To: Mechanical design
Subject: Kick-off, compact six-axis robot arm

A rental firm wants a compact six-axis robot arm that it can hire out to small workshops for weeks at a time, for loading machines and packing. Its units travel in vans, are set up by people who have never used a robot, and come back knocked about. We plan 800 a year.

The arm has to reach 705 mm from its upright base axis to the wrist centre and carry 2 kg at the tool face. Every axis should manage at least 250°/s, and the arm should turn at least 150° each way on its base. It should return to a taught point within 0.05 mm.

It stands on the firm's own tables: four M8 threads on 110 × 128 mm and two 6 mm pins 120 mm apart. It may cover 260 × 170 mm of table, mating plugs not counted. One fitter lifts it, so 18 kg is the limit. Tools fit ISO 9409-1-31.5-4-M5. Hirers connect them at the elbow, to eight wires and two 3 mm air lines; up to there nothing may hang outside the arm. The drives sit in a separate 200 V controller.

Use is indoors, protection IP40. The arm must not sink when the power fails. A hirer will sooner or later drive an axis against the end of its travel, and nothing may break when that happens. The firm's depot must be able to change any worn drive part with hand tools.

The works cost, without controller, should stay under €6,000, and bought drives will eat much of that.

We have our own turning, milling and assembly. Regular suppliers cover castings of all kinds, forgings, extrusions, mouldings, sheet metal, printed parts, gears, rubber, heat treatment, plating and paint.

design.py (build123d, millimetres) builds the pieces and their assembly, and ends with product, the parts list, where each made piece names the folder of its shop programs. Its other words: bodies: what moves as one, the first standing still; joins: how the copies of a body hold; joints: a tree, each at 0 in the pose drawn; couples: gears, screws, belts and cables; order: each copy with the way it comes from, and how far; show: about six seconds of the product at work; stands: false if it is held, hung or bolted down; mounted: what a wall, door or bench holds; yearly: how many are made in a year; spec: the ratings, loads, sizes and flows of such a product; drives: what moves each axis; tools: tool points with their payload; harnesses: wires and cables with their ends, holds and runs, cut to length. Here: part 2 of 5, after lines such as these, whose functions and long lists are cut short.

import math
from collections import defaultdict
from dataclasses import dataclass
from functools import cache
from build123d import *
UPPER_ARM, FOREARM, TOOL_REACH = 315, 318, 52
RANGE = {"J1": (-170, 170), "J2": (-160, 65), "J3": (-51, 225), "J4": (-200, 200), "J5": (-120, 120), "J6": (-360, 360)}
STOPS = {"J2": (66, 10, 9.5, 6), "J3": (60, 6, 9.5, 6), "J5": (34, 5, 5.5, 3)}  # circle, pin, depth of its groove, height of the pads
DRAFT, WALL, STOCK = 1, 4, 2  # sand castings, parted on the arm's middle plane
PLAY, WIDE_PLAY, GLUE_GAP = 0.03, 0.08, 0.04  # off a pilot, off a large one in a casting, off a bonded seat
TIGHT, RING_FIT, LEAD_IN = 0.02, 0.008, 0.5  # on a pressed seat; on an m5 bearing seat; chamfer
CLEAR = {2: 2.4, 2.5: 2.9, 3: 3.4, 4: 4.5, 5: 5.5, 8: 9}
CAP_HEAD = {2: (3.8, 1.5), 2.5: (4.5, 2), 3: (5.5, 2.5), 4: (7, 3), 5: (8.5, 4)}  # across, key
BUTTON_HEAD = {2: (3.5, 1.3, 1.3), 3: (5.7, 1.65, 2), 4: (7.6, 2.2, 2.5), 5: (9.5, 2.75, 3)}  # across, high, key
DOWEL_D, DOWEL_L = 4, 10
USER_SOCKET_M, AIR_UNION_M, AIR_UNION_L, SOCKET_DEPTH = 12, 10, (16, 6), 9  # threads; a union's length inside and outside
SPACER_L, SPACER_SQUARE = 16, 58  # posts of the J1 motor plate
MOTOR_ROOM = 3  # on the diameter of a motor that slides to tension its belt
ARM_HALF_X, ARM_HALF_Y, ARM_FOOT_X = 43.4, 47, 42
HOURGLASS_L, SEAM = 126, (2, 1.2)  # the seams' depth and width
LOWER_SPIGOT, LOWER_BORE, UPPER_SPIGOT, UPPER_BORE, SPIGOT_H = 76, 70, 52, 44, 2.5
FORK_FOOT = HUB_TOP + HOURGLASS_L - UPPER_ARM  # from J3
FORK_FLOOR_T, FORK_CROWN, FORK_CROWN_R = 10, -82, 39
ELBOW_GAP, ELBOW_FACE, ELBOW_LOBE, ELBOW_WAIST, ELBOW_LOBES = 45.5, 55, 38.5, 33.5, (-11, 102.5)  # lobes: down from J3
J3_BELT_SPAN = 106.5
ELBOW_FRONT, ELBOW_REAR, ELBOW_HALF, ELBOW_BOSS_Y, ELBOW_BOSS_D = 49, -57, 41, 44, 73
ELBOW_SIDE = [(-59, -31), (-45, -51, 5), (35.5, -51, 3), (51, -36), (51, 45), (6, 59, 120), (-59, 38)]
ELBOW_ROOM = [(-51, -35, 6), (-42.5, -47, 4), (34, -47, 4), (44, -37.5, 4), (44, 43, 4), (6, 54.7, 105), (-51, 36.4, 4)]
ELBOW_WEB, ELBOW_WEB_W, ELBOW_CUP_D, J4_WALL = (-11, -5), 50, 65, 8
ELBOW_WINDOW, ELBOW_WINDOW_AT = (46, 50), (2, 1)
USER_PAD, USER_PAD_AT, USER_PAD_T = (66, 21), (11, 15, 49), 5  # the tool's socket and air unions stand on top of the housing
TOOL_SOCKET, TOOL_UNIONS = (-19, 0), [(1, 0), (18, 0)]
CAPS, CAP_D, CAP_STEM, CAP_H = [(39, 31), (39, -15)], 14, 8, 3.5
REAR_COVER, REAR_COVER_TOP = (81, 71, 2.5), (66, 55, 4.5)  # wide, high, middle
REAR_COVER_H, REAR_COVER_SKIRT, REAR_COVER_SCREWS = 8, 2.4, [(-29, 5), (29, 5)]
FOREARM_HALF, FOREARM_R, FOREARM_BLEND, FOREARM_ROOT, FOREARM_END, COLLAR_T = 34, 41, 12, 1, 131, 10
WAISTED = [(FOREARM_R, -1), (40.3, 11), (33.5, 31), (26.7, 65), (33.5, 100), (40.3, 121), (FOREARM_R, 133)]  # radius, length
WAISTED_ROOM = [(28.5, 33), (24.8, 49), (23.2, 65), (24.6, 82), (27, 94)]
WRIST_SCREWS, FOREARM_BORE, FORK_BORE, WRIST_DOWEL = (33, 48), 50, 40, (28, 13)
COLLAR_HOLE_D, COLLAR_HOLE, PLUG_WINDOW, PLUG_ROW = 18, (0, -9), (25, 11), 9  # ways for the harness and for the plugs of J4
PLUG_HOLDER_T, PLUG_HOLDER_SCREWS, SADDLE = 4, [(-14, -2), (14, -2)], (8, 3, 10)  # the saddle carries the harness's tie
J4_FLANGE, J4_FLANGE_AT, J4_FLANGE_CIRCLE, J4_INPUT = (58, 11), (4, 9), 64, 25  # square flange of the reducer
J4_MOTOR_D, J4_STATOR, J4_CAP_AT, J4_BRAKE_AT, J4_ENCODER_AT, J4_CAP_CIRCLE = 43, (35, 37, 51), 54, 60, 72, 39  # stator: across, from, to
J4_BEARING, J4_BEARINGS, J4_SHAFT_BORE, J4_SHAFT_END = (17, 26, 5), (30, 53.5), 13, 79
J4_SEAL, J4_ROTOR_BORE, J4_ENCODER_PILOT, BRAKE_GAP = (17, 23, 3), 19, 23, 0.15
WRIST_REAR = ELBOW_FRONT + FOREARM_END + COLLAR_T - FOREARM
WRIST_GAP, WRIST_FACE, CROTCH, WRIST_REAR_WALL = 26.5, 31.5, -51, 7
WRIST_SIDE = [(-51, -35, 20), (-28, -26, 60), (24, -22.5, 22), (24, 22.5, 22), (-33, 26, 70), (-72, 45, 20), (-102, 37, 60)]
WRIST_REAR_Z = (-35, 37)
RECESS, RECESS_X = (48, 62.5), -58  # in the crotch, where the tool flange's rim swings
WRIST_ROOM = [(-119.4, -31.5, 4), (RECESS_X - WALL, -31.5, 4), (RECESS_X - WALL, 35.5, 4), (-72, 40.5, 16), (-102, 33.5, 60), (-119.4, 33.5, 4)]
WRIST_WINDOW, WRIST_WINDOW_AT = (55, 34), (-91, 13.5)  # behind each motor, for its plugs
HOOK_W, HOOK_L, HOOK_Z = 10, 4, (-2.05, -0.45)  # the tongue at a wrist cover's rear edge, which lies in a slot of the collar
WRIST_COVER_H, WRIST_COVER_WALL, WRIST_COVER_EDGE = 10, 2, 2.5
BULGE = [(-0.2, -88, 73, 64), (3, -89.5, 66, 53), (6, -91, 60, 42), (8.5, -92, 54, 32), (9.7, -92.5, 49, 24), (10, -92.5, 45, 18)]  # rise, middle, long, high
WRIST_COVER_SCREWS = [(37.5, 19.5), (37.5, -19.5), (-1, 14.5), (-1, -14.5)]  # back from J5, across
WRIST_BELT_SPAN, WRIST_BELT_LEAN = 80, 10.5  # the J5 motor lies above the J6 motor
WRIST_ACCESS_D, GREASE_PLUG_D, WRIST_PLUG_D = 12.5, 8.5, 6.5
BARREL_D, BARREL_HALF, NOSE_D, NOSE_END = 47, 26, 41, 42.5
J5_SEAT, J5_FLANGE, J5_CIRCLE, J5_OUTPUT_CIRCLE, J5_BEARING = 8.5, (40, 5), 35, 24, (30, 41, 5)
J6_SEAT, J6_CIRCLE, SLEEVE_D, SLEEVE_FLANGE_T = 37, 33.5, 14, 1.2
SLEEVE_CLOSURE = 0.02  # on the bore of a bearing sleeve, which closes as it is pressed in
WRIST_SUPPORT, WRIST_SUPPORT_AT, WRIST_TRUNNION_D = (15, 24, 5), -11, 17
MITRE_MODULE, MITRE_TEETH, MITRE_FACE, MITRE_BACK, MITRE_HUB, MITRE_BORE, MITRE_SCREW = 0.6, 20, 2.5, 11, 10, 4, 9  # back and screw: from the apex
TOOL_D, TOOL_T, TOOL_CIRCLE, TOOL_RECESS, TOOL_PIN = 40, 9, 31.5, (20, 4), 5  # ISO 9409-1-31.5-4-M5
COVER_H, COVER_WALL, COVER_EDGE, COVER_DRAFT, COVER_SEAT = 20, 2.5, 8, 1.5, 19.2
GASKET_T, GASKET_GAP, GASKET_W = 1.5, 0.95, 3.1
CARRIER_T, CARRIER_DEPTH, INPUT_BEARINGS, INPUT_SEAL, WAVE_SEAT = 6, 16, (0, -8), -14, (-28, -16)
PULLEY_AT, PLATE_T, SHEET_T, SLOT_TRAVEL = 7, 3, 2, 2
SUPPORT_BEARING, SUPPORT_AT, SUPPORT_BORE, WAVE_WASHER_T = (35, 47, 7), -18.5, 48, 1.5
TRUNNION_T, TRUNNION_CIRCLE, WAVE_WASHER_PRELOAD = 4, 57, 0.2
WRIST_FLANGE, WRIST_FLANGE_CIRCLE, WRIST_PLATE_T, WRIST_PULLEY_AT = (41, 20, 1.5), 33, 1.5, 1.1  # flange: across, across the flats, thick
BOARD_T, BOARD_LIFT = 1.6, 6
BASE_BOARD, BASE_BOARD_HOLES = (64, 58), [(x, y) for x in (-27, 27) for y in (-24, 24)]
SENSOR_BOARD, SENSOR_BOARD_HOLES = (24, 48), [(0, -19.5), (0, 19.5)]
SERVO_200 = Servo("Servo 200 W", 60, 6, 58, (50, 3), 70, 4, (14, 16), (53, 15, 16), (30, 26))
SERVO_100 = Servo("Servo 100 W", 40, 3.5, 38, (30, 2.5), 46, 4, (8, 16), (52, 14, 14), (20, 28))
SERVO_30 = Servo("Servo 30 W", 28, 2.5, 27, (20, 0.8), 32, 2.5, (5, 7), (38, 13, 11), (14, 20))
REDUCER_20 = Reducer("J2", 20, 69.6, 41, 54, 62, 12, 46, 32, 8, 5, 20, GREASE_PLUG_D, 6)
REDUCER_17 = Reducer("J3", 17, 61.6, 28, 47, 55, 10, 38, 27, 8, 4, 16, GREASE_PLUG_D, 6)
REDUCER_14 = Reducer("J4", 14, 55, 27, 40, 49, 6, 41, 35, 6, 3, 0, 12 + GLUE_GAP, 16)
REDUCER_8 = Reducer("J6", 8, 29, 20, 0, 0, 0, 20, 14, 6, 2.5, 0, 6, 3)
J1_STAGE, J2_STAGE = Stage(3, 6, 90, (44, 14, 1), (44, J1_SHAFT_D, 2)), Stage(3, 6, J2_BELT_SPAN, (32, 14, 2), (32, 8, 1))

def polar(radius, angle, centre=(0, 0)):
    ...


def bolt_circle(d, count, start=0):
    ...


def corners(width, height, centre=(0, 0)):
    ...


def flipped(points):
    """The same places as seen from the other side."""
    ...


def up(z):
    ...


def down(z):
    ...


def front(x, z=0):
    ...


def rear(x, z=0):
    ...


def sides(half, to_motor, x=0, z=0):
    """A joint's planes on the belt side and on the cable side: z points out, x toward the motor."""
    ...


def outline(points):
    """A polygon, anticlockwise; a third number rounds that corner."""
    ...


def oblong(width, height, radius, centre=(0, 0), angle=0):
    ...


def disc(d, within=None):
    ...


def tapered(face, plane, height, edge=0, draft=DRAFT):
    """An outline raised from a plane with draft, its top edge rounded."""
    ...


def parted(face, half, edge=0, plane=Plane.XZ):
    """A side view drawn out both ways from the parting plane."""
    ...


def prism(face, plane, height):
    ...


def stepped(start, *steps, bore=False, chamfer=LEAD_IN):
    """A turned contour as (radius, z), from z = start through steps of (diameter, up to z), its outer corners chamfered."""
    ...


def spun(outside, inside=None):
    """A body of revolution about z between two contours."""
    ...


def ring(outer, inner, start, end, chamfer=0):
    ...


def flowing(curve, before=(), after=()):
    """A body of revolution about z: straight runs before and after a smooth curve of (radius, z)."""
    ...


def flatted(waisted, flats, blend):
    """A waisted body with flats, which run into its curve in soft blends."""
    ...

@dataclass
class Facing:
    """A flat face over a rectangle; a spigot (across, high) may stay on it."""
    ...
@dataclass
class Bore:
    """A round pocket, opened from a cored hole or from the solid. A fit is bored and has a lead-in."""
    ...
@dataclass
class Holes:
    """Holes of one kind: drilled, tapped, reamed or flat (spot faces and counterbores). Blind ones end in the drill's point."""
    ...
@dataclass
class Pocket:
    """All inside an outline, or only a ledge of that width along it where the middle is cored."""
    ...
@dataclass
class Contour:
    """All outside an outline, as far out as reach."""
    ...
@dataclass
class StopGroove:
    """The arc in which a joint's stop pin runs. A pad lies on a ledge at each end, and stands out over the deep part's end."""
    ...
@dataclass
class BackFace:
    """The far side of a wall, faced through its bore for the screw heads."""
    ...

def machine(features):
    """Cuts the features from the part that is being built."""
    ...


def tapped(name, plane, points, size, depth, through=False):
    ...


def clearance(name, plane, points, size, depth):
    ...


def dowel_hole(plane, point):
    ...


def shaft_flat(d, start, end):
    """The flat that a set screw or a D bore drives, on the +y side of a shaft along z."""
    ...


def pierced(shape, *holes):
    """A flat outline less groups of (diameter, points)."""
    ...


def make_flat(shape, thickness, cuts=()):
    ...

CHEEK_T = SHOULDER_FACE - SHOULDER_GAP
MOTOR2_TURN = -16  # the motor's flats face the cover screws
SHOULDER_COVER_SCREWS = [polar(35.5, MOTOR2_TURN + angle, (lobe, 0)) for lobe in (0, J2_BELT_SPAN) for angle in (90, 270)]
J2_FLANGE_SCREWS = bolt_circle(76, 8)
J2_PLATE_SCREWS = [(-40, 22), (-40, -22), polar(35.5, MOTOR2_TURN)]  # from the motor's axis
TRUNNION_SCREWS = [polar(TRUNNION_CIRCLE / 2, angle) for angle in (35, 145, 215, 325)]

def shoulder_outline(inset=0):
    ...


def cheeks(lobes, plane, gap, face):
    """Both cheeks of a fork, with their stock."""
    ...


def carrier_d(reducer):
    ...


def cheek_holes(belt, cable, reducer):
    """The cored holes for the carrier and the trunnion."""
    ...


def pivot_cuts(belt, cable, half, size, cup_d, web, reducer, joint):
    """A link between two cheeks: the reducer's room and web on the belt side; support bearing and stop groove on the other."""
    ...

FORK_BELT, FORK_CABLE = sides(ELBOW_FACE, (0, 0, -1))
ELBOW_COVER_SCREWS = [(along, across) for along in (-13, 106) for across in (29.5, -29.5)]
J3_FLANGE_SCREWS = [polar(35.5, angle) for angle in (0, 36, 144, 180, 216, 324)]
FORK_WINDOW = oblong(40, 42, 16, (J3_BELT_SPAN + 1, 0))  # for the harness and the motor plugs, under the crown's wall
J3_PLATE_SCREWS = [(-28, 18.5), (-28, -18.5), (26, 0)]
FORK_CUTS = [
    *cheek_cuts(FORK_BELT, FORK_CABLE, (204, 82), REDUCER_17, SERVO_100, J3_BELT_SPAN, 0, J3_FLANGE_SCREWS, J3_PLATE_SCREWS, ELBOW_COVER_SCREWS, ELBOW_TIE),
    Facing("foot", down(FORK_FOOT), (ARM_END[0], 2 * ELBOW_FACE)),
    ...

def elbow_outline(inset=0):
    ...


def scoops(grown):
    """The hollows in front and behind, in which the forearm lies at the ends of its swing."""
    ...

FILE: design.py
@cache
def fork_body():
    foot = FORK_FOOT - STOCK - 0.5
    side = outline([(-ARM_HALF_X, foot), (ARM_HALF_X, foot), (ARM_HALF_X, FORK_CROWN, FORK_CROWN_R), (-ARM_HALF_X, FORK_CROWN, FORK_CROWN_R)])
    with BuildPart() as body:
        add(parted(side, ARM_HALF_Y, 1))
        add(scoops(0), mode=Mode.SUBTRACT)
        add(cheeks(elbow_outline, FORK_BELT, ELBOW_GAP, ELBOW_FACE))
    return body.solid()


@cache
def fork_room():
    half, floor, crown, beyond = ARM_HALF_X - WALL, FORK_FOOT + FORK_FLOOR_T, FORK_CROWN - WALL, ELBOW_FACE + STOCK + 1
    side = outline([(-half, floor, 4), (half, floor, 4), (half, crown, FORK_CROWN_R - WALL), (-half, crown, FORK_CROWN_R - WALL)])
    with BuildPart() as room:
        add(parted(side, ARM_HALF_Y - WALL, 2))
        add(scoops(WALL), mode=Mode.SUBTRACT)
        add([prism(Pos(0, -J3_BELT_SPAN) * disc(SERVO_100.body_d + MOTOR_ROOM + more), Plane.XZ, length) for more, length in ((0.5, ARM_HALF_Y - WALL), (-2 * STOCK, beyond))])
        add(prism(FORK_WINDOW, FORK_CABLE.offset(STOCK + 1), -CHEEK_T - 2 * WALL))
        add(cheek_holes(FORK_BELT, FORK_CABLE, REDUCER_17))
    return room.part


def make_elbow_fork():
    with BuildPart() as fork:
        add(fork_body())
        add(fork_room(), mode=Mode.SUBTRACT)
        machine(FORK_CUTS)
    return fork.part


# ================================================================ elbow housing and forearm
ELBOW_BELT, ELBOW_CABLE = sides(ELBOW_BOSS_Y, (0, 0, -1))
CAP_SEAT = Plane((0, ELBOW_HALF - 0.5, 0), (1, 0, 0), (0, 1, 0))
J4_OUTPUT_SCREWS = bolt_circle(REDUCER_14.output_circle, REDUCER_14.output_screws, 90)
ELBOW_PLATE_SCREWS, ELBOW_EARTH = [(-28.5, -5), (25, -5), (8, 30)], (-21, 30)
USER_SEAT = Plane(USER_PAD_AT)
ELBOW_PIVOT = pivot_cuts(ELBOW_BELT, ELBOW_CABLE, ELBOW_BOSS_Y, ((78, 78), (0, 0)), ELBOW_CUP_D, ELBOW_WEB, REDUCER_17, "J3")
ELBOW_CUTS = [
    *ELBOW_PIVOT,
    Holes("seats of the caps", CAP_SEAT.offset(4), flipped(CAPS), CAP_D + 0.5, 4, "flat"),
    Holes("cap holes", CAP_SEAT, flipped(CAPS), CAP_STEM, 7, "reamed"),
    Facing("front", front(ELBOW_FRONT), (2 * ELBOW_HALF + 2, 90), (0, 4)),
    Bore("cable way", front(ELBOW_FRONT), 26, J4_WALL + STOCK + 1, 22),
    Bore("pilot of the J4 output", front(ELBOW_FRONT), REDUCER_14.output_d, 2, 26, True),
    BackFace("seat of the screw heads", front(ELBOW_FRONT), 43, J4_WALL, 26),
    clearance("output screws", front(ELBOW_FRONT - 2), J4_OUTPUT_SCREWS, 3, J4_WALL - 2),
    Facing("rear", rear(ELBOW_REAR), (2 * ELBOW_HALF + 2, 80), (0, 2)),
    tapped("cover and plate screws", rear(ELBOW_REAR), REAR_COVER_SCREWS + ELBOW_PLATE_SCREWS, 3, 7, True),
    tapped("earth screw", rear(ELBOW_REAR), [ELBOW_EARTH], 4, 7, True),
    Pocket("seat of the tool's socket and unions", USER_SEAT.offset(6), oblong(*USER_PAD, 10.4), 6),
    tapped("tool socket", USER_SEAT, [TOOL_SOCKET], USER_SOCKET_M, USER_PAD_T, True),
    tapped("air unions", USER_SEAT, TOOL_UNIONS, AIR_UNION_M, USER_PAD_T, True),
]


@cache
def elbow_body():
    with BuildPart() as body:
        add(parted(outline(ELBOW_SIDE), ELBOW_HALF, 1.5))
        for plane in (ELBOW_BELT, ELBOW_CABLE):
            add(tapered(disc(ELBOW_BOSS_D), plane.offset(-WALL), WALL + STOCK))
    return body.solid()


@cache
def elbow_room():
    inside = ELBOW_HALF - WALL
    with BuildPart() as room:
        add(parted(outline(ELBOW_ROOM), inside, 3))
        add(prism(outline(corners(ELBOW_WEB_W, 130)), Plane.XZ.offset(-ELBOW_WEB[1] - 1.6), ELBOW_WEB[1] - ELBOW_WEB[0] + 3.2), mode=Mode.SUBTRACT)
        add(prism(disc(ELBOW_BOSS_D), ELBOW_CABLE, -STOPS["J3"][2] - 3), mode=Mode.SUBTRACT)
        add(prism(oblong(USER_PAD[0] + 2 * WALL, USER_PAD[1] + 2 * WALL, 12), USER_SEAT.offset(-USER_PAD_T), 20), mode=Mode.SUBTRACT)
        add(prism(disc(48), front(ELBOW_FRONT), -J4_WALL - 1.5), mode=Mode.SUBTRACT)
        add(prism(disc(ELBOW_CUP_D - 2 * STOCK), ELBOW_BELT.offset(STOCK + 1), -15))
        add(prism(disc(SUPPORT_BEARING[1] - 9), ELBOW_CABLE.offset(STOCK + 1), -17))
        add(prism(disc(22), front(ELBOW_FRONT + STOCK + 1), -15))
        add(prism(oblong(*ELBOW_WINDOW, 3, ELBOW_WINDOW_AT), front(ELBOW_REAR - STOCK - 1), 12))
    return room.solid()


def make_elbow_housing():
    with BuildPart() as housing:
        add(elbow_body())
        add(elbow_room(), mode=Mode.SUBTRACT)
        machine(ELBOW_CUTS)
    return housing.part


CAP_BARBS = [(CAP_STEM / 2 + r, z + 1.2 * k - WALL) for k in range(3) for r, z in ((0.045, 0.7), (0.045, 1), (-0.15, 1.4))]
ROUND_CAP = [(CAP_STEM / 2 - 0.4, -WALL), *CAP_BARBS[:-1], (CAP_STEM / 2 + 0.045, 0), *stepped(0, (CAP_D, CAP_H), chamfer=0.8)]


def make_round_cap():
    with BuildPart() as cap:
        add(spun(ROUND_CAP))
    return cap.part


J4_FLANGE_SCREWS = bolt_circle(J4_FLANGE_CIRCLE, 4, 45)
FOREARM_END_FACE = (2 * FOREARM_HALF + 4, 2 * FOREARM_HALF + 4)
FOREARM_CUTS = [
    Facing("root", rear(FOREARM_ROOT), FOREARM_END_FACE),
    Pocket("room for the reducer flange", rear(FOREARM_ROOT), oblong(J4_FLANGE[0] + 1, J4_FLANGE[0] + 1, J4_FLANGE[1]), J4_FLANGE_AT[1] - FOREARM_ROOT, 13),
    Bore("pilot of the reducer", rear(J4_FLANGE_AT[1]), REDUCER_14.d, 15, REDUCER_14.d - 2 * STOCK, True),
    tapped("reducer screws", rear(J4_FLANGE_AT[1]), J4_FLANGE_SCREWS, 3, 8),
    Facing("wrist end", front(FOREARM_END), FOREARM_END_FACE),
    Bore("pilot of the collar", front(FOREARM_END), FOREARM_BORE, SPIGOT_H + 0.5, FOREARM_BORE - 2 * STOCK, True),
    tapped("wrist screws", front(FOREARM_END), corners(*WRIST_SCREWS), 4, 10),
    dowel_hole(front(FOREARM_END), WRIST_DOWEL),
]


@cache
def forearm_body():
    flats = parted(outline(corners(200, 2 * FOREARM_HALF + 0.6, (FOREARM_END / 2, 0))), FOREARM_HALF)
    return flatted(flowing(WAISTED).moved(front(0).location), flats, FOREARM_BLEND)


@cache
def forearm_room():
    root, tip = REDUCER_14.d / 2 - STOCK, FOREARM_BORE / 2 - STOCK
    before = [(root, FOREARM_ROOT - STOCK - 1), (root, 20), (WAISTED_ROOM[0][0], 23)]
    after = [(WAISTED_ROOM[-1][0], FOREARM_END - 16), (tip, FOREARM_END - 11), (tip, FOREARM_END + STOCK + 1)]
    return flowing(WAISTED_ROOM, before, after).moved(front(0).location)


def make_forearm():
    with BuildPart() as forearm:
        add(forearm_body())
        add(forearm_room(), mode=Mode.SUBTRACT)
        machine(FOREARM_CUTS)
    return forearm.part


def collar_outline(inset=0):
    return disc(2 * (FOREARM_R - inset), outline(corners(2 * (FOREARM_HALF - inset), 2 * (FOREARM_HALF - inset))))


COLLAR_CUTS = [
    Facing("wrist side", up(COLLAR_T), FOREARM_END_FACE, spigot=(FORK_BORE - PLAY, SPIGOT_H)),
    Contour("outline", up(COLLAR_T), collar_outline(), COLLAR_T + 0.3, 11),
    Contour("seam", up(COLLAR_T), collar_outline(SEAM[0]), SEAM[1], 4),
    Bore("cable way", up(COLLAR_T + SPIGOT_H), COLLAR_HOLE_D, COLLAR_T + 2 * SPIGOT_H + 0.5, centre=COLLAR_HOLE),
    clearance("wrist screws", up(COLLAR_T), corners(*WRIST_SCREWS), 4, COLLAR_T),
    Holes("dowel hole", up(COLLAR_T), [WRIST_DOWEL], DOWEL_D, COLLAR_T, "reamed", True),
    Pocket("way for the J4 plugs", up(COLLAR_T + SPIGOT_H), oblong(*PLUG_WINDOW, 5.4, (0, PLUG_ROW)), COLLAR_T + 2 * SPIGOT_H + 0.5),
    tapped("plug holder", up(COLLAR_T + SPIGOT_H), PLUG_HOLDER_SCREWS, 3, 7),
    *[Pocket("slot for a cover's tongue", up(COLLAR_T), oblong(4, HOOK_W + 5, 1.9, (way * (WRIST_FACE + top - 2), 0)), depth)
      for way in (-1, 1) for top, depth in ((GASKET_GAP, SEAM[1]), (HOOK_Z[1] + 0.05, HOOK_L + 0.5))],
    Facing("forearm side", down(0), FOREARM_END_FACE, spigot=(FOREARM_BORE - PLAY, SPIGOT_H)),
    Contour("seam", down(0), collar_outline(0.5), 0.5, 4),
]


def make_wrist_collar():
    with BuildPart() as collar:
        with BuildSketch(up(-SPIGOT_H - STOCK)):
            Rectangle(*FOREARM_END_FACE)
        extrude(amount=COLLAR_T + 2 * (SPIGOT_H + STOCK))
        machine(COLLAR_CUTS)
    return collar.part


J4_PLUGS = {"motor": ("DF11 2x2", 8), "brake": ("PicoBlade 2", 1.3), "encoder": ("PicoBlade 6", -6.8)}  # the plug pair, and its place along the row
SOCKET_SIZE = {"Micro-Fit 2x3": (10.2, 7.2, 6.2), "JST PA 6": (14.3, 5.6, 4.7), "DF11 2x3": (8.3, 5.3, 4.7), "DF11 2x2": (6.3, 5.3, 4.7),
               "JST GH 6": (9.1, 4.5, 3.2), "PicoBlade 6": (9.1, 3.5, 3), "PicoBlade 2": (4.2, 3.5, 3)}
SADDLE_AT = -4


def make_plug_holder():
    """The housings of the J4 leads latch into its windows; the harness is tied to its saddle"""
    wide, thick, long = SADDLE
    with BuildPart() as holder:
        with BuildSketch():
            add(pierced(disc(FORK_BORE - 1.5, outline(corners(FORK_BORE, FORK_BORE, (0, FORK_BORE / 2 + SADDLE_AT - thick / 2)))), (CLEAR[3], PLUG_HOLDER_SCREWS)))
            for plug, x in J4_PLUGS.values():
                with Locations((x, PLUG_ROW)):
                    Rectangle(*SOCKET_SIZE[plug][:2], mode=Mode.SUBTRACT)
        extrude(amount=PLUG_HOLDER_T)
        fillet(holder.edges().group_by(Axis.Y)[0].sort_by(Axis.Z)[0], 1.5)
        add(prism(oblong(wide, thick, 1, (0, SADDLE_AT)), up(PLUG_HOLDER_T), long - PLUG_HOLDER_T))
        add(prism(oblong(wide + 3, thick, 1, (0, SADDLE_AT)), up(long), 1.5))
    return holder.part


# ================================================================ wrist
WRIST_BELT, WRIST_CABLE = sides(WRIST_FACE, (-1, 0, 0))
J5_SIDE, J6_SIDE = (Plane(side.location * Rot(0, 0, -WRIST_BELT_LEAN)) for side in (WRIST_BELT, WRIST_CABLE))  # x along each belt
WRIST_CHEEK_T = WRIST_FACE - WRIST_GAP
J5_OUTPUT_SCREWS, J5_SCREWS = bolt_circle(J5_OUTPUT_CIRCLE, 6), bolt_circle(J5_CIRCLE, 8, 180)[1:]  # the J6 shaft lies in the eighth place
J5_SLEEVE_SCREWS, J5_SLEEVE_FLANGE = bolt_circle(22, 2, 150), (27, 16)  # between the output screws, clear of the belt; flange: across, across the flats
WRIST_PLATE_SCREWS, FORK_EARTH = [(-19.5, 0), (19.5, 0)], (112, -21)
WRIST_TRUNNION_SCREWS = [polar(WRIST_FLANGE_CIRCLE / 2, angle) for angle in (0, 154, 206)]
WRIST_STOP_PIN = polar(STOPS["J5"][0] / 2, 180)
HEAD_SINK = 2.6  # counterbore of an M2.5 head


def wrist_side_cuts(name, side, belt):
    return [
        Facing(name, side, (158, 92), (53, 0)),
        Pocket("motor window", belt, oblong(SERVO_30.square + MOTOR_ROOM, SERVO_30.square + 1.5, 3.2, (WRIST_BELT_SPAN, 0)), WRIST_CHEEK_T + 1.5),
        Pocket("room for the cover's tongue", side, oblong(11, HOOK_W + 7, 3.2, (-WRIST_REAR, 0)), 0.4 - HOOK_Z[0]),
        tapped("cover screws", side, WRIST_COVER_SCREWS, 3, WRIST_CHEEK_T + STOCK, True),
        tapped("motor plate screws", belt, [(WRIST_BELT_SPAN + x, y) for x, y in WRIST_PLATE_SCREWS], 3, WRIST_CHEEK_T, True),
    ]


WRIST_FORK_CUTS = [
    *wrist_side_cuts("J5 side", WRIST_BELT, J5_SIDE),
    Bore("seat of the bearing sleeve", WRIST_BELT, SLEEVE_D, WRIST_CHEEK_T + STOCK + 0.5, fit=True),
    clearance("output screws", WRIST_BELT, J5_OUTPUT_SCREWS, 2.5, WRIST_CHEEK_T + STOCK),
    Holes("their heads", WRIST_BELT, J5_OUTPUT_SCREWS, 5, HEAD_SINK, "flat"),
    tapped("bearing sleeve screws", WRIST_BELT, J5_SLEEVE_SCREWS, 2, WRIST_CHEEK_T + STOCK, True),
    *wrist_side_cuts("J6 side", WRIST_CABLE, J6_SIDE),
    Bore("seat of the trunnion", WRIST_CABLE, WRIST_TRUNNION_D, WRIST_CHEEK_T + STOCK + 0.5, fit=True),
    tapped("trunnion screws", J6_SIDE, WRIST_TRUNNION_SCREWS, 3, WRIST_CHEEK_T + STOCK, True),
    Holes("stop pin", J6_SIDE, [WRIST_STOP_PIN], STOPS["J5"][1], WRIST_CHEEK_T + STOCK, "reamed", True),
    tapped("earth screw", WRIST_CABLE, [FORK_EARTH], 4, WRIST_CHEEK_T + 1, True),
    Pocket("between the cheeks", front(25), oblong(2 * WRIST_GAP, 76, 10.5), 51, 4),
    Holes("way to the wrist screws, and their seats", front(CROTCH + 1), corners(*WRIST_SCREWS), WRIST_ACCESS_D, CROTCH + 1 - WRIST_REAR - WRIST_REAR_WALL, "flat"),
    Facing("root", rear(WRIST_REAR), (2 * WRIST_FACE + 4, 78)),
    Bore("pilot of the collar", rear(WRIST_REAR), FORK_BORE, WRIST_REAR_WALL + 2, fit=True),
    clearance("wrist screws", rear(WRIST_REAR), corners(*WRIST_SCREWS), 4, WRIST_REAR_WALL),
    Holes("dowel hole", rear(WRIST_REAR), [(-WRIST_DOWEL[0], WRIST_DOWEL[1])], DOWEL_D, DOWEL_L / 2 + 0.5, "reamed"),
]


def wrist_outline(inset=0, back=WRIST_REAR):
    side = outline([(back, WRIST_REAR_Z[0], 3.5), *WRIST_SIDE, (back, WRIST_REAR_Z[1], 3.5)])
    return Face(side.outer_wire().offset_2d(-inset)) if inset else side


@cache
def wrist_fork_body():
    return parted(wrist_outline(-0.5, WRIST_REAR - STOCK), WRIST_FACE + STOCK)


def wrist_window():
    return oblong(*WRIST_WINDOW, 5, (-WRIST_WINDOW_AT[0], WRIST_WINDOW_AT[1]))


@cache
def wrist_fork_room():
    gap = outline([(CROTCH, -WRIST_GAP, 2), (-26, -WRIST_GAP), (-23, 1.5 - WRIST_GAP), (40, 1.5 - WRIST_GAP),
                   (40, WRIST_GAP - 1.5), (-23, WRIST_GAP - 1.5), (-26, WRIST_GAP), (CROTCH, WRIST_GAP, 2)])
    with BuildPart() as room:
        add(prism(outline(WRIST_ROOM), Plane.XZ.offset(WRIST_GAP), -2 * WRIST_GAP))
        add([prism(wrist_window(), side.offset(STOCK + 1), -WRIST_CHEEK_T - STOCK - 2) for side in (WRIST_BELT, WRIST_CABLE)])
        add(prism(oblong(*RECESS, 5), front(RECESS_X), CROTCH + 1 - RECESS_X))
        add(prism(gap, up(-45), 90))
    return room.part


def make_wrist_fork():
    with BuildPart() as fork:
        add(wrist_fork_body())
        add(wrist_fork_room(), mode=Mode.SUBTRACT)
        machine(WRIST_FORK_CUTS)
    return fork.part


BARREL_BELT, BARREL_CABLE = sides(BARREL_HALF, (-1, 0, 0))
J6_SCREWS = bolt_circle(J6_CIRCLE, 6, 30)
WRIST_GROOVE = StopGroove("stop groove", J6_SIDE.offset(BARREL_HALF - WRIST_FACE), *STOPS["J5"], RANGE["J5"])
J6_INPUT = TOOL_REACH - TOOL_T - REDUCER_8.length
J6_FLOOR, GEAR_FLOOR = J6_INPUT - 0.2 - SLEEVE_FLANGE_T, SLEEVE_D / 2 + 0.2
WRIST_BODY_CUTS = [
    Facing("J5 side", BARREL_BELT, (BARREL_D + 2, BARREL_D + 2)),
    Bore("seat of the J5 reducer", BARREL_BELT, J5_FLANGE[0], BARREL_HALF - J5_SEAT, fit=True),
    Bore("seat of the cross roller bearing", BARREL_BELT, J5_BEARING[1] - TIGHT / 2, J5_BEARING[2], J5_FLANGE[0], True),
    tapped("reducer screws", BARREL_BELT.offset(J5_SEAT - BARREL_HALF), J5_SCREWS, 2.5, 6),
    Holes("way to the wave generator's screw", BARREL_BELT.offset(J5_SEAT - BARREL_HALF), [(0, 0)], WRIST_PLUG_D, J5_SEAT - GEAR_FLOOR, through=True),
    Facing("J6 side", BARREL_CABLE, (BARREL_D + 2, BARREL_D + 2)),
    Bore("room for the mitre gears", BARREL_CABLE, 21.5, BARREL_HALF + GEAR_FLOOR),
    Bore("seat of the support bearing", BARREL_CABLE, WRIST_SUPPORT[1] - TIGHT / 2, BARREL_HALF - WRIST_FACE - WRIST_SUPPORT_AT, 21.5, True),
    WRIST_GROOVE,
    Facing("nose", front(NOSE_END), (NOSE_D + 2, NOSE_D + 2)),
    Bore("room for the reducer flange", front(NOSE_END), 38, NOSE_END - J6_SEAT),
    Bore("pilot of the J6 reducer", front(J6_SEAT), REDUCER_8.d, J6_SEAT - J6_FLOOR, fit=True),
    Bore("seat of the bearing sleeve", front(J6_FLOOR), SLEEVE_D, J6_FLOOR - 7, fit=True),
    tapped("reducer screws", front(J6_SEAT), J6_SCREWS, 2, 6),
]


@cache
def wrist_body_casting():
    with BuildPart() as body:
        add(parted(disc(BARREL_D + 0.6), BARREL_HALF + STOCK, plane=Plane((0, 0, 0), (0, 0, 1), (0, -1, 0))))
        add(prism(disc(NOSE_D), Plane((0, 0, 0), (0, 0, 1), (1, 0, 0)), NOSE_END + STOCK))
        add(tapered(disc(J5_FLANGE[0] - 2 * STOCK), -BARREL_BELT.offset(STOCK), BARREL_HALF - J5_SEAT, 3, 3), mode=Mode.SUBTRACT)
    return body.solid()


def wrist_body_room():
    return prism(disc(REDUCER_8.d - 2 * STOCK), front(J6_FLOOR + STOCK), NOSE_END - J6_FLOOR + 1)


def make_wrist_body():
    with BuildPart() as body:
        add(wrist_body_casting())
        add(wrist_body_room(), mode=Mode.SUBTRACT)
        machine(WRIST_BODY_CUTS)
    return body.part


J6_OUTPUT_SCREWS = bolt_circle(REDUCER_8.output_circle, REDUCER_8.output_screws, 90)
TOOL_SCREW_SEAT = TOOL_T - TOOL_RECESS[1] - HEAD_SINK
TOOL_OUTSIDE = stepped(-1.5, (REDUCER_8.centre - PLAY, 0), (TOOL_D, TOOL_T))
TOOL_CUTS = [
    Bore("recess 20 H7", up(TOOL_T), *TOOL_RECESS, fit=True),
    tapped("tool screws", up(TOOL_T), bolt_circle(TOOL_CIRCLE, 4, 45), 5, TOOL_T, True),
    Holes("pin hole 5 H7", up(TOOL_T), [(0, TOOL_CIRCLE / 2)], TOOL_PIN, 6, "reamed"),
    clearance("output screws", up(TOOL_T - TOOL_RECESS[1]), J6_OUTPUT_SCREWS, 2.5, TOOL_T - TOOL_RECESS[1]),
    Holes("their heads", up(TOOL_T - TOOL_RECESS[1]), J6_OUTPUT_SCREWS, 5, HEAD_SINK, "flat"),
]


def make_turned(outside, inside=None, cuts=(), groove=None):
    with BuildPart() as part:
        add(spun(outside, inside))
        if groove:
            add(ring(groove[0], 0, *groove[1:]), mode=Mode.SUBTRACT)
        machine(cuts)
    return part.part


def make_tool_flange():
    return make_turned(TOOL_OUTSIDE, cuts=TOOL_CUTS)


# ================================================================ made parts of the drives
CIRCLIPS = {16: (16.8, 1), 11: (11.4, 1), 9: (9.4, 0.8)}  # rings without lugs in DIN 472 grooves, by bore: groove, thickness


def clip_groove(bore, face, way=-1):
    """Across, from, to: just beyond a bearing's face."""
    across, thick = CIRCLIPS[bore]
    return (across, *sorted(face + way * z for z in (0.1, thick + 0.2)))


CLIP_GROOVE = clip_groove(16, INPUT_BEARINGS[1])
J2_FLANGE_D, J3_FLANGE_D = 81.5, 79


def carrier_contours(reducer, flange_d):
    return (stepped(-CARRIER_DEPTH, (carrier_d(reducer) - WIDE_PLAY, 0), (flange_d, CARRIER_T)),
            stepped(-CARRIER_DEPTH, (reducer.pilot, INPUT_SEAL), (16, CARRIER_T - 1), (13.5, CARRIER_T), bore=True, chamfer=0.3))


def carrier_cuts(reducer, flange_screws, cover_screws):
    top, screws = up(CARRIER_T), bolt_circle(reducer.circle, reducer.screws, 90)
    return [
        clearance("reducer screws", top, screws, 3, CARRIER_T + CARRIER_DEPTH),
        Holes("their heads", top, screws, 6, 3.5, "flat"),
        clearance("flange screws", top, flange_screws, 3, CARRIER_T),
        tapped("cover screws", top, cover_screws[:2], 4, CARRIER_T, True),
    ]


J2_CARRIER_CUTS = carrier_cuts(REDUCER_20, J2_FLANGE_SCREWS, SHOULDER_COVER_SCREWS)
J3_CARRIER_CUTS = [
    Contour("flange", up(CARRIER_T), disc(J3_FLANGE_D, outline([(-42, -36.5), (42, -30), (42, 30), (-42, 36.5)])), CARRIER_T + 0.5, 8),
    *carrier_cuts(REDUCER_17, J3_FLANGE_SCREWS, ELBOW_COVER_SCREWS),
]


def make_j2_carrier():
    return make_turned(*carrier_contours(REDUCER_20, J2_FLANGE_D), J2_CARRIER_CUTS, CLIP_GROOVE)


def make_j3_carrier():
    return make_turned(*carrier_contours(REDUCER_17, J3_FLANGE_D), J3_CARRIER_CUTS, CLIP_GROOVE)


INPUT_SHAFT = stepped(WAVE_SEAT[0] + 0.3, (6 - PLAY, WAVE_SEAT[1]), (8 + RING_FIT, INPUT_BEARINGS[1] + 5), (9.6, INPUT_BEARINGS[0]),
                      (8 + RING_FIT, INPUT_BEARINGS[0] + 5), (8 - PLAY, 16), chamfer=0.3)
INPUT_SHAFT_CUTS = [shaft_flat(6, WAVE_SEAT[0] - 1, WAVE_SEAT[1] - 2), shaft_flat(8, PULLEY_AT, 17), tapped("retainer", down(WAVE_SEAT[0] + 0.3), [(0, 0)], 3, 7)]


def make_input_shaft():
    return make_turned(INPUT_SHAFT, cuts=INPUT_SHAFT_CUTS)


J5_BEARINGS, CROSS_BEARINGS, J6_BEARINGS = (-4.6, -13.4), (-4.6, -17.5), (17.1, 12.1)  # each wrist shaft runs in two, between a lip and a circlip
J5_GROOVE, CROSS_GROOVE, J6_GROOVE = clip_groove(11, J5_BEARINGS[1]), clip_groove(11, CROSS_BEARINGS[1]), clip_groove(9, J6_BEARINGS[0] + 4, 1)
J5_RETAINER_AT, MITRE_TOE = J5_SEAT - WRIST_FACE + 2.5, 4.8


def pulley_shaft(start, first, bearings):
    """From its first step on: two seats for 685 bearings with a collar between them, and the pulley's seat."""
    return stepped(start, first, (5 + RING_FIT, bearings[1] + 5), (6.5, bearings[0]), (5 + RING_FIT, WRIST_PULLEY_AT), (5 - PLAY, 7), chamfer=0.3)


PULLEY_FLAT = shaft_flat(5, WRIST_PULLEY_AT + 0.4, 9)
J5_SHAFT = pulley_shaft(J5_RETAINER_AT + 0.3, (5 - PLAY / 2, J5_BEARINGS[1]), J5_BEARINGS)
J5_SHAFT_CUTS = [shaft_flat(5, J5_RETAINER_AT - 2, J5_BEARINGS[1] - 0.8), PULLEY_FLAT, tapped("retainer", down(J5_RETAINER_AT + 0.3), [(0, 0)], 2, 5.4)]
CROSS_SHAFT = pulley_shaft(MITRE_TOE - WRIST_FACE, (MITRE_BORE - PLAY / 2, MITRE_BACK - WRIST_FACE), CROSS_BEARINGS)
CROSS_SHAFT_CUTS = [shaft_flat(MITRE_BORE, 3 - WRIST_FACE, MITRE_BACK - 0.4 - WRIST_FACE), PULLEY_FLAT]
J6_SHAFT = stepped(MITRE_TOE, (MITRE_BORE - PLAY / 2, J6_BEARINGS[1] - 0.5), (4 + RING_FIT / 2, J6_BEARINGS[1] + 4), (5.2, J6_BEARINGS[0]),
                   (4 + RING_FIT / 2, J6_INPUT), (REDUCER_8.shaft - PLAY, J6_INPUT + 6), chamfer=0.3)
J6_SHAFT_CUTS = [shaft_flat(MITRE_BORE, 3, MITRE_BACK - 0.4), shaft_flat(REDUCER_8.shaft, J6_INPUT + 2, J6_INPUT + 9)]


def make_j5_input_shaft():
    return make_turned(J5_SHAFT, cuts=J5_SHAFT_CUTS)


def make_j6_cross_shaft():
    return make_turned(CROSS_SHAFT, cuts=CROSS_SHAFT_CUTS)


def make_j6_input_shaft():
    return make_turned(J6_SHAFT, cuts=J6_SHAFT_CUTS)


def pressed_sleeve(start, seat, flange):
    """The outside of a bearing sleeve: a nose that slides in, a slight cone, the pressed seat and the flange."""
    return stepped(start, (SLEEVE_D - PLAY, seat), chamfer=0.3)[:-1] + stepped(seat, (SLEEVE_D + 1.5 * TIGHT, flange), (SLEEVE_D + 4, flange + SLEEVE_FLANGE_T), chamfer=0.3)[1:]


J5_SLEEVE = (stepped(J5_GROOVE[1] - 0.9, (SLEEVE_D - PLAY, 0), (J5_SLEEVE_FLANGE[0], SLEEVE_FLANGE_T), chamfer=0.3),  # it slides in; its nose centres the flexspline
             stepped(J5_GROOVE[1] - 0.9, (11, J5_BEARINGS[0] + 5), (9.5, SLEEVE_FLANGE_T), bore=True, chamfer=0.3))
J5_SLEEVE_CUTS = [
    Contour("flats", up(SLEEVE_FLANGE_T), disc(J5_SLEEVE_FLANGE[0], oblong(J5_SLEEVE_FLANGE[0] + 4, J5_SLEEVE_FLANGE[1], 1, angle=150)), SLEEVE_FLANGE_T + 0.3, 7),
    Holes("notches for the output screws", up(SLEEVE_FLANGE_T), J5_OUTPUT_SCREWS[::3] + J5_OUTPUT_SCREWS[2::3], 5.6, SLEEVE_FLANGE_T + 0.3, "flat"),
    clearance("screws", up(SLEEVE_FLANGE_T), J5_SLEEVE_SCREWS, 2, SLEEVE_FLANGE_T),
]
J6_SLEEVE = (pressed_sleeve(MITRE_BACK + 0.3, J6_BEARINGS[1] + 2, J6_FLOOR),
             stepped(MITRE_BACK + 0.3, (7.6, J6_BEARINGS[1]), (9 + SLEEVE_CLOSURE, J6_FLOOR + SLEEVE_FLANGE_T), bore=True, chamfer=0.2))


def make_j5_bearing_sleeve():
    return make_turned(*J5_SLEEVE, J5_SLEEVE_CUTS, J5_GROOVE)


def make_j6_bearing_sleeve():
    return make_turned(*J6_SLEEVE, groove=J6_GROOVE)

TRUNNION_INSIDE = [(16, SUPPORT_AT), (14.5, SUPPORT_AT + 3), (14.5, -6), (16, -1), (20, TRUNNION_T - 1), (23, TRUNNION_T)]  # bell mouths for the harness


def trunnion(joint):
    """Contours and cuts. The flange backs the outer end of the stop pin."""
    circle, pin, *_ = STOPS[joint]
    flange_d = circle + pin + 3
    outside = stepped(SUPPORT_AT, (SUPPORT_BEARING[0] + TIGHT / 2, SUPPORT_AT + SUPPORT_BEARING[2]), (38, -9), (SUPPORT_BORE - WIDE_PLAY, 0), (flange_d, TRUNNION_T))
    return outside, TRUNNION_INSIDE, [
        Contour("flats", up(TRUNNION_T), disc(flange_d, outline(corners(flange_d + 4, 49))), TRUNNION_T + 0.3, flange_d / 2 - 24),
        clearance("screws", up(TRUNNION_T), TRUNNION_SCREWS, 4, TRUNNION_T),
        Holes("stop pin", up(TRUNNION_T), [(-circle / 2, 0)], pin, TRUNNION_T, "reamed", True),
    ]


def make_trunnion():
    return make_turned(*trunnion("J2"))


def make_elbow_trunnion():
    return make_turned(*trunnion("J3"))


WRIST_TRUNNION_OUTSIDE = stepped(CROSS_GROOVE[1] - 0.9, (SLEEVE_D, WRIST_SUPPORT_AT - 0.5), (WRIST_SUPPORT[0] - PLAY / 2, WRIST_SUPPORT_AT + WRIST_SUPPORT[2]),
                                 (WRIST_TRUNNION_D - PLAY, 0), WRIST_FLANGE[::2], chamfer=0.3)
WRIST_TRUNNION_INSIDE = stepped(CROSS_GROOVE[1] - 0.9, (11, CROSS_BEARINGS[0] + 5), (9.5, WRIST_FLANGE[2]), bore=True, chamfer=0.3)
WRIST_TRUNNION_CUTS = [
    Contour("flats", up(WRIST_FLANGE[2]), disc(WRIST_FLANGE[0], outline(corners(44, WRIST_FLANGE[1]))), WRIST_FLANGE[2] + 0.3, 11),
    clearance("screws", up(WRIST_FLANGE[2]), WRIST_TRUNNION_SCREWS, 3, WRIST_FLANGE[2]),
    Holes("stop pin", up(WRIST_FLANGE[2]), [WRIST_STOP_PIN], STOPS["J5"][1], WRIST_FLANGE[2], "reamed", True),
]


def make_wrist_trunnion():
    return make_turned(WRIST_TRUNNION_OUTSIDE, WRIST_TRUNNION_INSIDE, WRIST_TRUNNION_CUTS, CROSS_GROOVE)


J4_COLLAR_SCREWS, J4_CAP_SCREWS = bolt_circle(REDUCER_14.circle, REDUCER_14.screws, 90), bolt_circle(J4_CAP_CIRCLE, 4, 45)
J4_COLLAR_OUTSIDE = stepped(J4_INPUT, (REDUCER_14.d - 0.5, J4_INPUT + 5), (J4_MOTOR_D, J4_CAP_AT))
J4_SEAL_AT = J4_INPUT + 1.7
J4_COLLAR_INSIDE = stepped(J4_INPUT, (REDUCER_14.pilot, J4_SEAL_AT), (J4_SEAL[1], J4_SEAL_AT + J4_SEAL[2]), (J4_BEARING[1], J4_BEARINGS[0] + J4_BEARING[2]),
                           (J4_STATOR[0] - 2, J4_STATOR[1]), (J4_STATOR[0], J4_CAP_AT), bore=True, chamfer=0.3)
J4_COLLAR_CUTS = [clearance("reducer screws", down(J4_INPUT), J4_COLLAR_SCREWS, 3, 5), tapped("cap screws", up(J4_CAP_AT), J4_CAP_SCREWS, 2, 5)]


def make_j4_motor_collar():
    return make_turned(J4_COLLAR_OUTSIDE, J4_COLLAR_INSIDE, J4_COLLAR_CUTS)


J4_CAP_OUTSIDE = stepped(J4_CAP_AT - 1.5, (J4_STATOR[0] - PLAY, J4_CAP_AT), (J4_MOTOR_D, J4_BRAKE_AT), chamfer=0.3)
J4_CAP_INSIDE = stepped(J4_CAP_AT - 1.5, (J4_BEARING[1] - 2.5, J4_BEARINGS[1]), (J4_BEARING[1], J4_BRAKE_AT), bore=True, chamfer=0.3)  # the brake's pilot shuts the fixed bearing in
J4_LEAD_HOLE = (0, -17.5)
J4_CAP_CUTS = [Holes("way for the motor leads", up(J4_BRAKE_AT), [J4_LEAD_HOLE], 5.5, 7.5, through=True), clearance("screws", up(J4_BRAKE_AT), J4_CAP_SCREWS, 2, 6)]


def make_j4_motor_cap():
    return make_turned(J4_CAP_OUTSIDE, J4_CAP_INSIDE, J4_CAP_CUTS)


J4_SHAFT_OUTSIDE = stepped(14, (REDUCER_14.shaft - PLAY, J4_INPUT), (J4_BEARING[0] + RING_FIT, J4_BEARINGS[0] + J4_BEARING[2]), (J4_ROTOR_BORE - GLUE_GAP, J4_BEARINGS[1]),
                           (J4_BEARING[0] + RING_FIT, J4_BRAKE_AT + 2), (REDUCER_14.shaft - PLAY, J4_SHAFT_END), chamfer=0.3)
J4_SHAFT_INSIDE = stepped(14, (J4_SHAFT_BORE, J4_SHAFT_END), bore=True, chamfer=0)
J4_SHAFT_CUTS = [shaft_flat(REDUCER_14.shaft, 12, J4_INPUT - 2), shaft_flat(REDUCER_14.shaft, J4_BRAKE_AT + 3, J4_SHAFT_END + 2)]


def make_j4_rotor_shaft():
    return make_turned(J4_SHAFT_OUTSIDE, J4_SHAFT_INSIDE, J4_SHAFT_CUTS)


def motor_plate_flat(blank, servo, slots, turn=0, reliefs=()):
    """A motor plate about the motor's axis; it slides along x on its slots to tension the belt."""
    with BuildSketch() as flat:
        add(pierced(blank, (servo.pilot[0] + 0.3, [(0, 0)]), (CLEAR[servo.screw], bolt_circle(servo.circle, 4, 45 + turn))))
        with Locations(*slots):
            SlotCenterToCenter(SLOT_TRAVEL, CLEAR[math.ceil(servo.screw)], mode=Mode.SUBTRACT)
        for relief in reliefs:
            add(relief, mode=Mode.SUBTRACT)
    return flat.face()


def open_slot(point):
    return outline(corners(12, CLEAR[4], (point[0] + 6, point[1])))


BOARD_BRACKET_X, BOARD_BRACKET_SCREWS = 10, [(12, -14), (12, 14)]
J1_PLATE_CUTS = [tapped("board bracket", up(PLATE_T), [(-J1_STAGE.span - BOARD_BRACKET_X - x, y) for x, y in BOARD_BRACKET_SCREWS], 3, PLATE_T, True)]


def j1_motor_plate_flat():
    axis = (-J1_STAGE.span, 0)
    blank = pierced(oblong(160, 70, 6, (-47, 0)), (25, [axis]), (18, [(-J1_STAGE.span / 2, -20)]))  # ways for the harness, and for the belt gauge
    harness_slot = outline(corners(12, 40, (axis[0], 20)))  # the plate comes off sideways, and the harness stays in
    return motor_plate_flat(blank, SERVO_200, corners(SPACER_SQUARE, SPACER_SQUARE, axis), reliefs=[harness_slot])


def j2_motor_plate_flat():
    with BuildSketch() as blank:
        Circle(40.3)
        add(oblong(40, 56, 4, (-26.5, 0)))
    bosses = [oblong(14, 20, 6, polar(40, MOTOR2_TURN + angle), MOTOR2_TURN) for angle in (90, 270)]
    return motor_plate_flat(blank.face(), SERVO_200, J2_PLATE_SCREWS, MOTOR2_TURN, [*bosses, open_slot(J2_PLATE_SCREWS[2])])


def j3_motor_plate_flat():
    blank = outline([(-35, -24, 3), (17, -24, 6), (29.5, -8, 3), (29.5, 8, 3), (17, 24, 6), (-35, 24, 3)])
    return motor_plate_flat(blank, SERVO_100, J3_PLATE_SCREWS, reliefs=[open_slot(J3_PLATE_SCREWS[2])])


def wrist_motor_plate_flat():
    half = [(14.5, -14.5, 3), (24, -5, 3), (24, 5, 3), (14.5, 14.5, 3)]
    return motor_plate_flat(outline(half + [(-x, -y, r) for x, y, r in half]), SERVO_30, WRIST_PLATE_SCREWS)


def make_j1_motor_plate():
    return make_flat(j1_motor_plate_flat(), PLATE_T, J1_PLATE_CUTS)


def make_j2_motor_plate():
    return make_flat(j2_motor_plate_flat(), PLATE_T)


def make_j3_motor_plate():
    return make_flat(j3_motor_plate_flat(), PLATE_T)


def make_wrist_motor_plate():
    return make_flat(wrist_motor_plate_flat(), WRIST_PLATE_T)


@dataclass
class Bracket:
    """A bent angle that carries a board and a cable tie: the foot lies along +x, the leg stands along +z."""
    width: float
    foot_width: float
    foot: float
    leg: float
    foot_holes: list
    board_holes: list  # (y, z), tapped M3
    tie_holes: list

    @property
    def cuts(self):
        return [tapped("board spacers", front(SHEET_T), self.board_holes, 3, SHEET_T, True)]


BASE_BOARD_AT, BASE_TIE, SIGNAL_TIE, TIE_HOLE_D, BRACKET_NECK = 39, 48, 22, 4.5, 9
BOARD_BRACKET = Bracket(64, 42, 17, 69, BOARD_BRACKET_SCREWS, [(y, BASE_BOARD_AT + z) for y, z in BASE_BOARD_HOLES],
                        [(-5, BASE_TIE), (5, BASE_TIE), (SIGNAL_TIE, BASE_TIE - 4.5), (SIGNAL_TIE, BASE_TIE + 4.5)])


def make_bracket(bracket):
    t = SHEET_T
    section = outline([(0, 0, 2 * t), (bracket.foot, 0), (bracket.foot, t), (t, t, t), (t, bracket.leg), (0, bracket.leg)])
    with BuildPart() as angle:
        add(prism(section, Plane.XZ.offset(-bracket.foot_width / 2), bracket.foot_width))
        add(prism(outline(corners(bracket.width, bracket.leg - BRACKET_NECK)), front(0, (bracket.leg + BRACKET_NECK) / 2), t))
        machine([clearance("foot", up(t), bracket.foot_holes, 3, t), Holes("tie", front(t), bracket.tie_holes, TIE_HOLE_D, t, through=True), *bracket.cuts])
    return angle.part


def make_board_bracket():
    return make_bracket(BOARD_BRACKET)


SENSOR_BOARD_AT, ELBOW_TIE_AT, STANDOFF_D = (8, 1), (-12, -5), 4.2
SENSOR_STANDOFFS = [(SENSOR_BOARD_AT[0] + x, SENSOR_BOARD_AT[1] + y) for x, y in SENSOR_BOARD_HOLES]


def elbow_bracket_flat():
    """A cross over the housing's rear window: the sensor board stands on its upright, and the harness is tied to its arm."""
    (x, _), (tie, y) = SENSOR_BOARD_AT, ELBOW_TIE_AT
    cross = [(-32, y - 6), (x - 6, y - 6), (x - 6, -25), (x + 6, -25), (x + 6, y - 6), (29, y - 6), (29, y + 6), (x + 6, y + 6), (x + 6, 34), (x - 6, 34), (x - 6, y + 6), (-32, y + 6)]
    return pierced(outline([(*corner, 2) for corner in cross]), (CLEAR[3], ELBOW_PLATE_SCREWS), (STANDOFF_D, SENSOR_STANDOFFS), (TIE_HOLE_D, [(tie - 5, y), (tie + 5, y)]))


def make_elbow_bracket():
    return make_flat(elbow_bracket_flat(), SHEET_T)


J1_TUBE, J4_TUBE = (20, 1, 52), (12, 0.5, 89)  # across, wall, long: they keep the harness off the fast hollow shafts


def flared_tube(d, wall, length):
    """The contours of a tube that hangs by its bell mouth."""
    r, bore = d / 2, d / 2 - wall
    return ([(r - 0.3, 0), (r, 0.3), (r, length), (r + 3, length + 2), (r + 3, length + 3), (r + 2.7, length + 3.3)],
            [(bore + 0.3, 0), (bore, 0.6), (bore, length - 2), (bore + 0.5, length + 1), (bore + 2.5, length + 3.3)])


def make_j1_cable_tube():
    return make_turned(*flared_tube(*J1_TUBE))


def make_j4_cable_tube():
    d, wall, length = J4_TUBE
    return make_flat(pierced(disc(d), (d - 2 * wall, [(0, 0)])), length)


def make_battery_board():
    return make_flat(pierced(outline(corners(*BASE_BOARD)), (3.2, BASE_BOARD_HOLES)), BOARD_T)


def make_sensor_board():
    return make_flat(pierced(outline(corners(*SENSOR_BOARD)), (3.2, SENSOR_BOARD_HOLES)), BOARD_T)


# ================================================================ moulded covers and their gaskets: z = 0 is the casting's face
@dataclass
class Moulding:
    """A cover as its mould sees it: the skin, the room inside (less the bosses), the feet below the rim, the screw holes, and where the parting steps down."""
    skin: Part
    room: Part
    feet: list
    holes: list
    steps: tuple = ()


def with_bosses(form, hollow, points, feet, size, seat, head_d=0):
    """Adds a screw boss from each foot up to the roof; head_d sinks a seat for the head."""
    slope = math.tan(math.radians(1))

    def boss(point, foot, top):
        return Pos(point) * spun([(size, foot), (size + slope * (top - foot), top)])

    with BuildPart() as skin:
        add(form)
        if head_d:
            add([Pos(p) * spun([(head_d / 2, seat), (head_d / 2 + 0.3, seat + 3)]) for p in points], mode=Mode.SUBTRACT)
    with BuildPart() as room:
        add(hollow)
        add([boss(p, foot, seat + 1) for p, foot in zip(points, feet)], mode=Mode.SUBTRACT)
    hole = spun([(CLEAR[size] / 2 + 0.6 * slope * (seat + 1), -1), (CLEAR[size] / 2, seat)])
    return Moulding(skin.part, room.part, [boss(p, 0, GASKET_GAP) for p, foot in zip(points, feet) if not foot], [Pos(p) * hole for p in points])


def lobed_moulding(lobes, points, belt_side):
    skin = tapered(lobes(), up(GASKET_GAP), COVER_H - GASKET_GAP, COVER_EDGE, COVER_DRAFT)
    hollow = tapered(lobes(COVER_WALL), up(GASKET_GAP), COVER_H - COVER_WALL - GASKET_GAP, COVER_EDGE - COVER_WALL, COVER_DRAFT)
    feet = [CARRIER_T if belt_side else 0] * 2 + [0, 0]
    return with_bosses(skin, hollow, points if belt_side else flipped(points), feet, 4, COVER_SEAT, 15.5)


def wrist_shell(inset):
    """The wrist cover's form with the bulge over the motors' plugs, seen from the belt side."""
    flat = WRIST_COVER_H - inset
    with BuildPart() as bulge:
        for rise, middle, length, height in BULGE:
            with BuildSketch(up(flat + rise)):
                add(oblong(length - inset / 2, height - inset / 2, 5, (middle, 0)))
        loft()
        add(tapered(wrist_outline(inset), up(GASKET_GAP), flat - GASKET_GAP, WRIST_COVER_EDGE - inset, COVER_DRAFT))
    return bulge.solid()


def wrist_moulding(belt_side):
    skin, hollow = (wrist_shell(inset) if belt_side else wrist_shell(inset).mirror(Plane.XZ) for inset in (0, WRIST_COVER_WALL))
    moulding = with_bosses(skin, hollow, [(-x, y) for x, y in WRIST_COVER_SCREWS], [0] * 4, 3, WRIST_COVER_H)
    (low, high), tip, heel = HOOK_Z, WRIST_REAR - HOOK_L, WRIST_REAR + WRIST_COVER_WALL
    tongue = outline([(tip, low), (heel - 0.1, low), (heel, GASKET_GAP), (WRIST_REAR, GASKET_GAP), (WRIST_REAR - 0.05, high), (tip + 1, high), (tip + 0.05, high - 0.5)])
    moulding.feet.append(prism(tongue, Plane.XZ.offset(-HOOK_W / 2), HOOK_W))
    moulding.steps = [tapered(outline(corners(2 * HOOK_L + 1, HOOK_W + 4, (tip + 0.5, 0))), down(GASKET_GAP), GASKET_GAP - low, draft=5)]
    return moulding


def rear_outline(inset=0, size=REAR_COVER):
    return oblong(size[0] - 2 * inset, size[1] - 2 * inset, 4, (0, size[2]))


def rear_moulding():
    forms = []
    for inset in (0, WRIST_COVER_WALL):
        with BuildPart() as form:
            for z, drawn_in, size in ((GASKET_GAP, inset, REAR_COVER), (REAR_COVER_SKIRT - 0.4 * inset, inset + 0.05, REAR_COVER),
                                      (REAR_COVER_H - inset, 0.35 * inset, REAR_COVER_TOP)):
                with BuildSketch(up(z)):
                    add(rear_outline(drawn_in, size))
            loft(ruled=True)
        forms.append(form.solid())
    return with_bosses(*forms, REAR_COVER_SCREWS, [0] * 2, 3, REAR_COVER_H)


def make_cover(moulding):
    with BuildPart() as cover:
        add(moulding.skin)
        add(moulding.room, mode=Mode.SUBTRACT)
        add(moulding.feet)
        add(moulding.holes, mode=Mode.SUBTRACT)
    return cover.part


def make_shoulder_belt_cover():
    return make_cover(lobed_moulding(shoulder_outline, SHOULDER_COVER_SCREWS, True))


def make_shoulder_cable_cover():
    return make_cover(lobed_moulding(shoulder_outline, SHOULDER_COVER_SCREWS, False))


def make_elbow_belt_cover():
    return make_cover(lobed_moulding(elbow_outline, ELBOW_COVER_SCREWS, True))


def make_elbow_cable_cover():
    return make_cover(lobed_moulding(elbow_outline, ELBOW_COVER_SCREWS, False))


def make_wrist_belt_cover():
    return make_cover(wrist_moulding(True))


def make_wrist_cable_cover():
    return make_cover(wrist_moulding(False))


def make_elbow_rear_cover():
    return make_cover(rear_moulding())


def gasket_flat(shape):
    """A self-adhesive dust seal under a cover's rim. The bosses set its squeeze; the foam is open-celled and soft (4 kPa)"""
    return Face(shape().outer_wire(), [shape(GASKET_W).outer_wire()])


def wrist_gasket_flat():
    """Its two ends lie against the cover's tongue."""
    with BuildSketch() as flat:
        add(gasket_flat(wrist_outline))
        add(outline(corners(4 * GASKET_W, HOOK_W + 0.2, (WRIST_REAR, 0))), mode=Mode.SUBTRACT)
    return flat.face()


def make_shoulder_gasket():
    return make_flat(gasket_flat(shoulder_outline), GASKET_T)


def make_elbow_gasket():
    return make_flat(gasket_flat(elbow_outline), GASKET_T)


def make_wrist_belt_gasket():
    return make_flat(wrist_gasket_flat(), GASKET_T)


def make_wrist_cable_gasket():
    return make_flat(wrist_gasket_flat().mirror(Plane.XZ), GASKET_T)


def make_rear_gasket():
    return make_flat(gasket_flat(rear_outline), GASKET_T)


# ================================================================ bought parts
def make_screw(d, length, head, key, socket):
    """A shank below z = 0 under a head contour with a hexagon socket."""
    with BuildPart() as screw:
        add(spun([(0.38 * d, -length), (d / 2, 0.12 * d - length), (d / 2, 0), *head]))
        with BuildSketch(up(head[-1][1] if head else 0)):
            RegularPolygon(key / 2, 6, major_radius=False)
        extrude(amount=-socket, mode=Mode.SUBTRACT)
    return screw.part


def dome(across, high, foot=0):
    return [(r * across / 2, foot + z * (high - foot)) for r, z in ((1, 0), (1, 0.15), (0.88, 0.45), (0.7, 0.76), (0.48, 1))]


def make_cap_screw(d, length):
    across, key = CAP_HEAD[d]
    return make_screw(d, length, [(across / 2, 0), (across / 2, 0.9 * d), (0.46 * across, d)], key, 0.55 * d)


def make_button_screw(d, length):
    across, high, key = BUTTON_HEAD[d]
    return make_screw(d, length, dome(across, high), key, 0.6 * high)
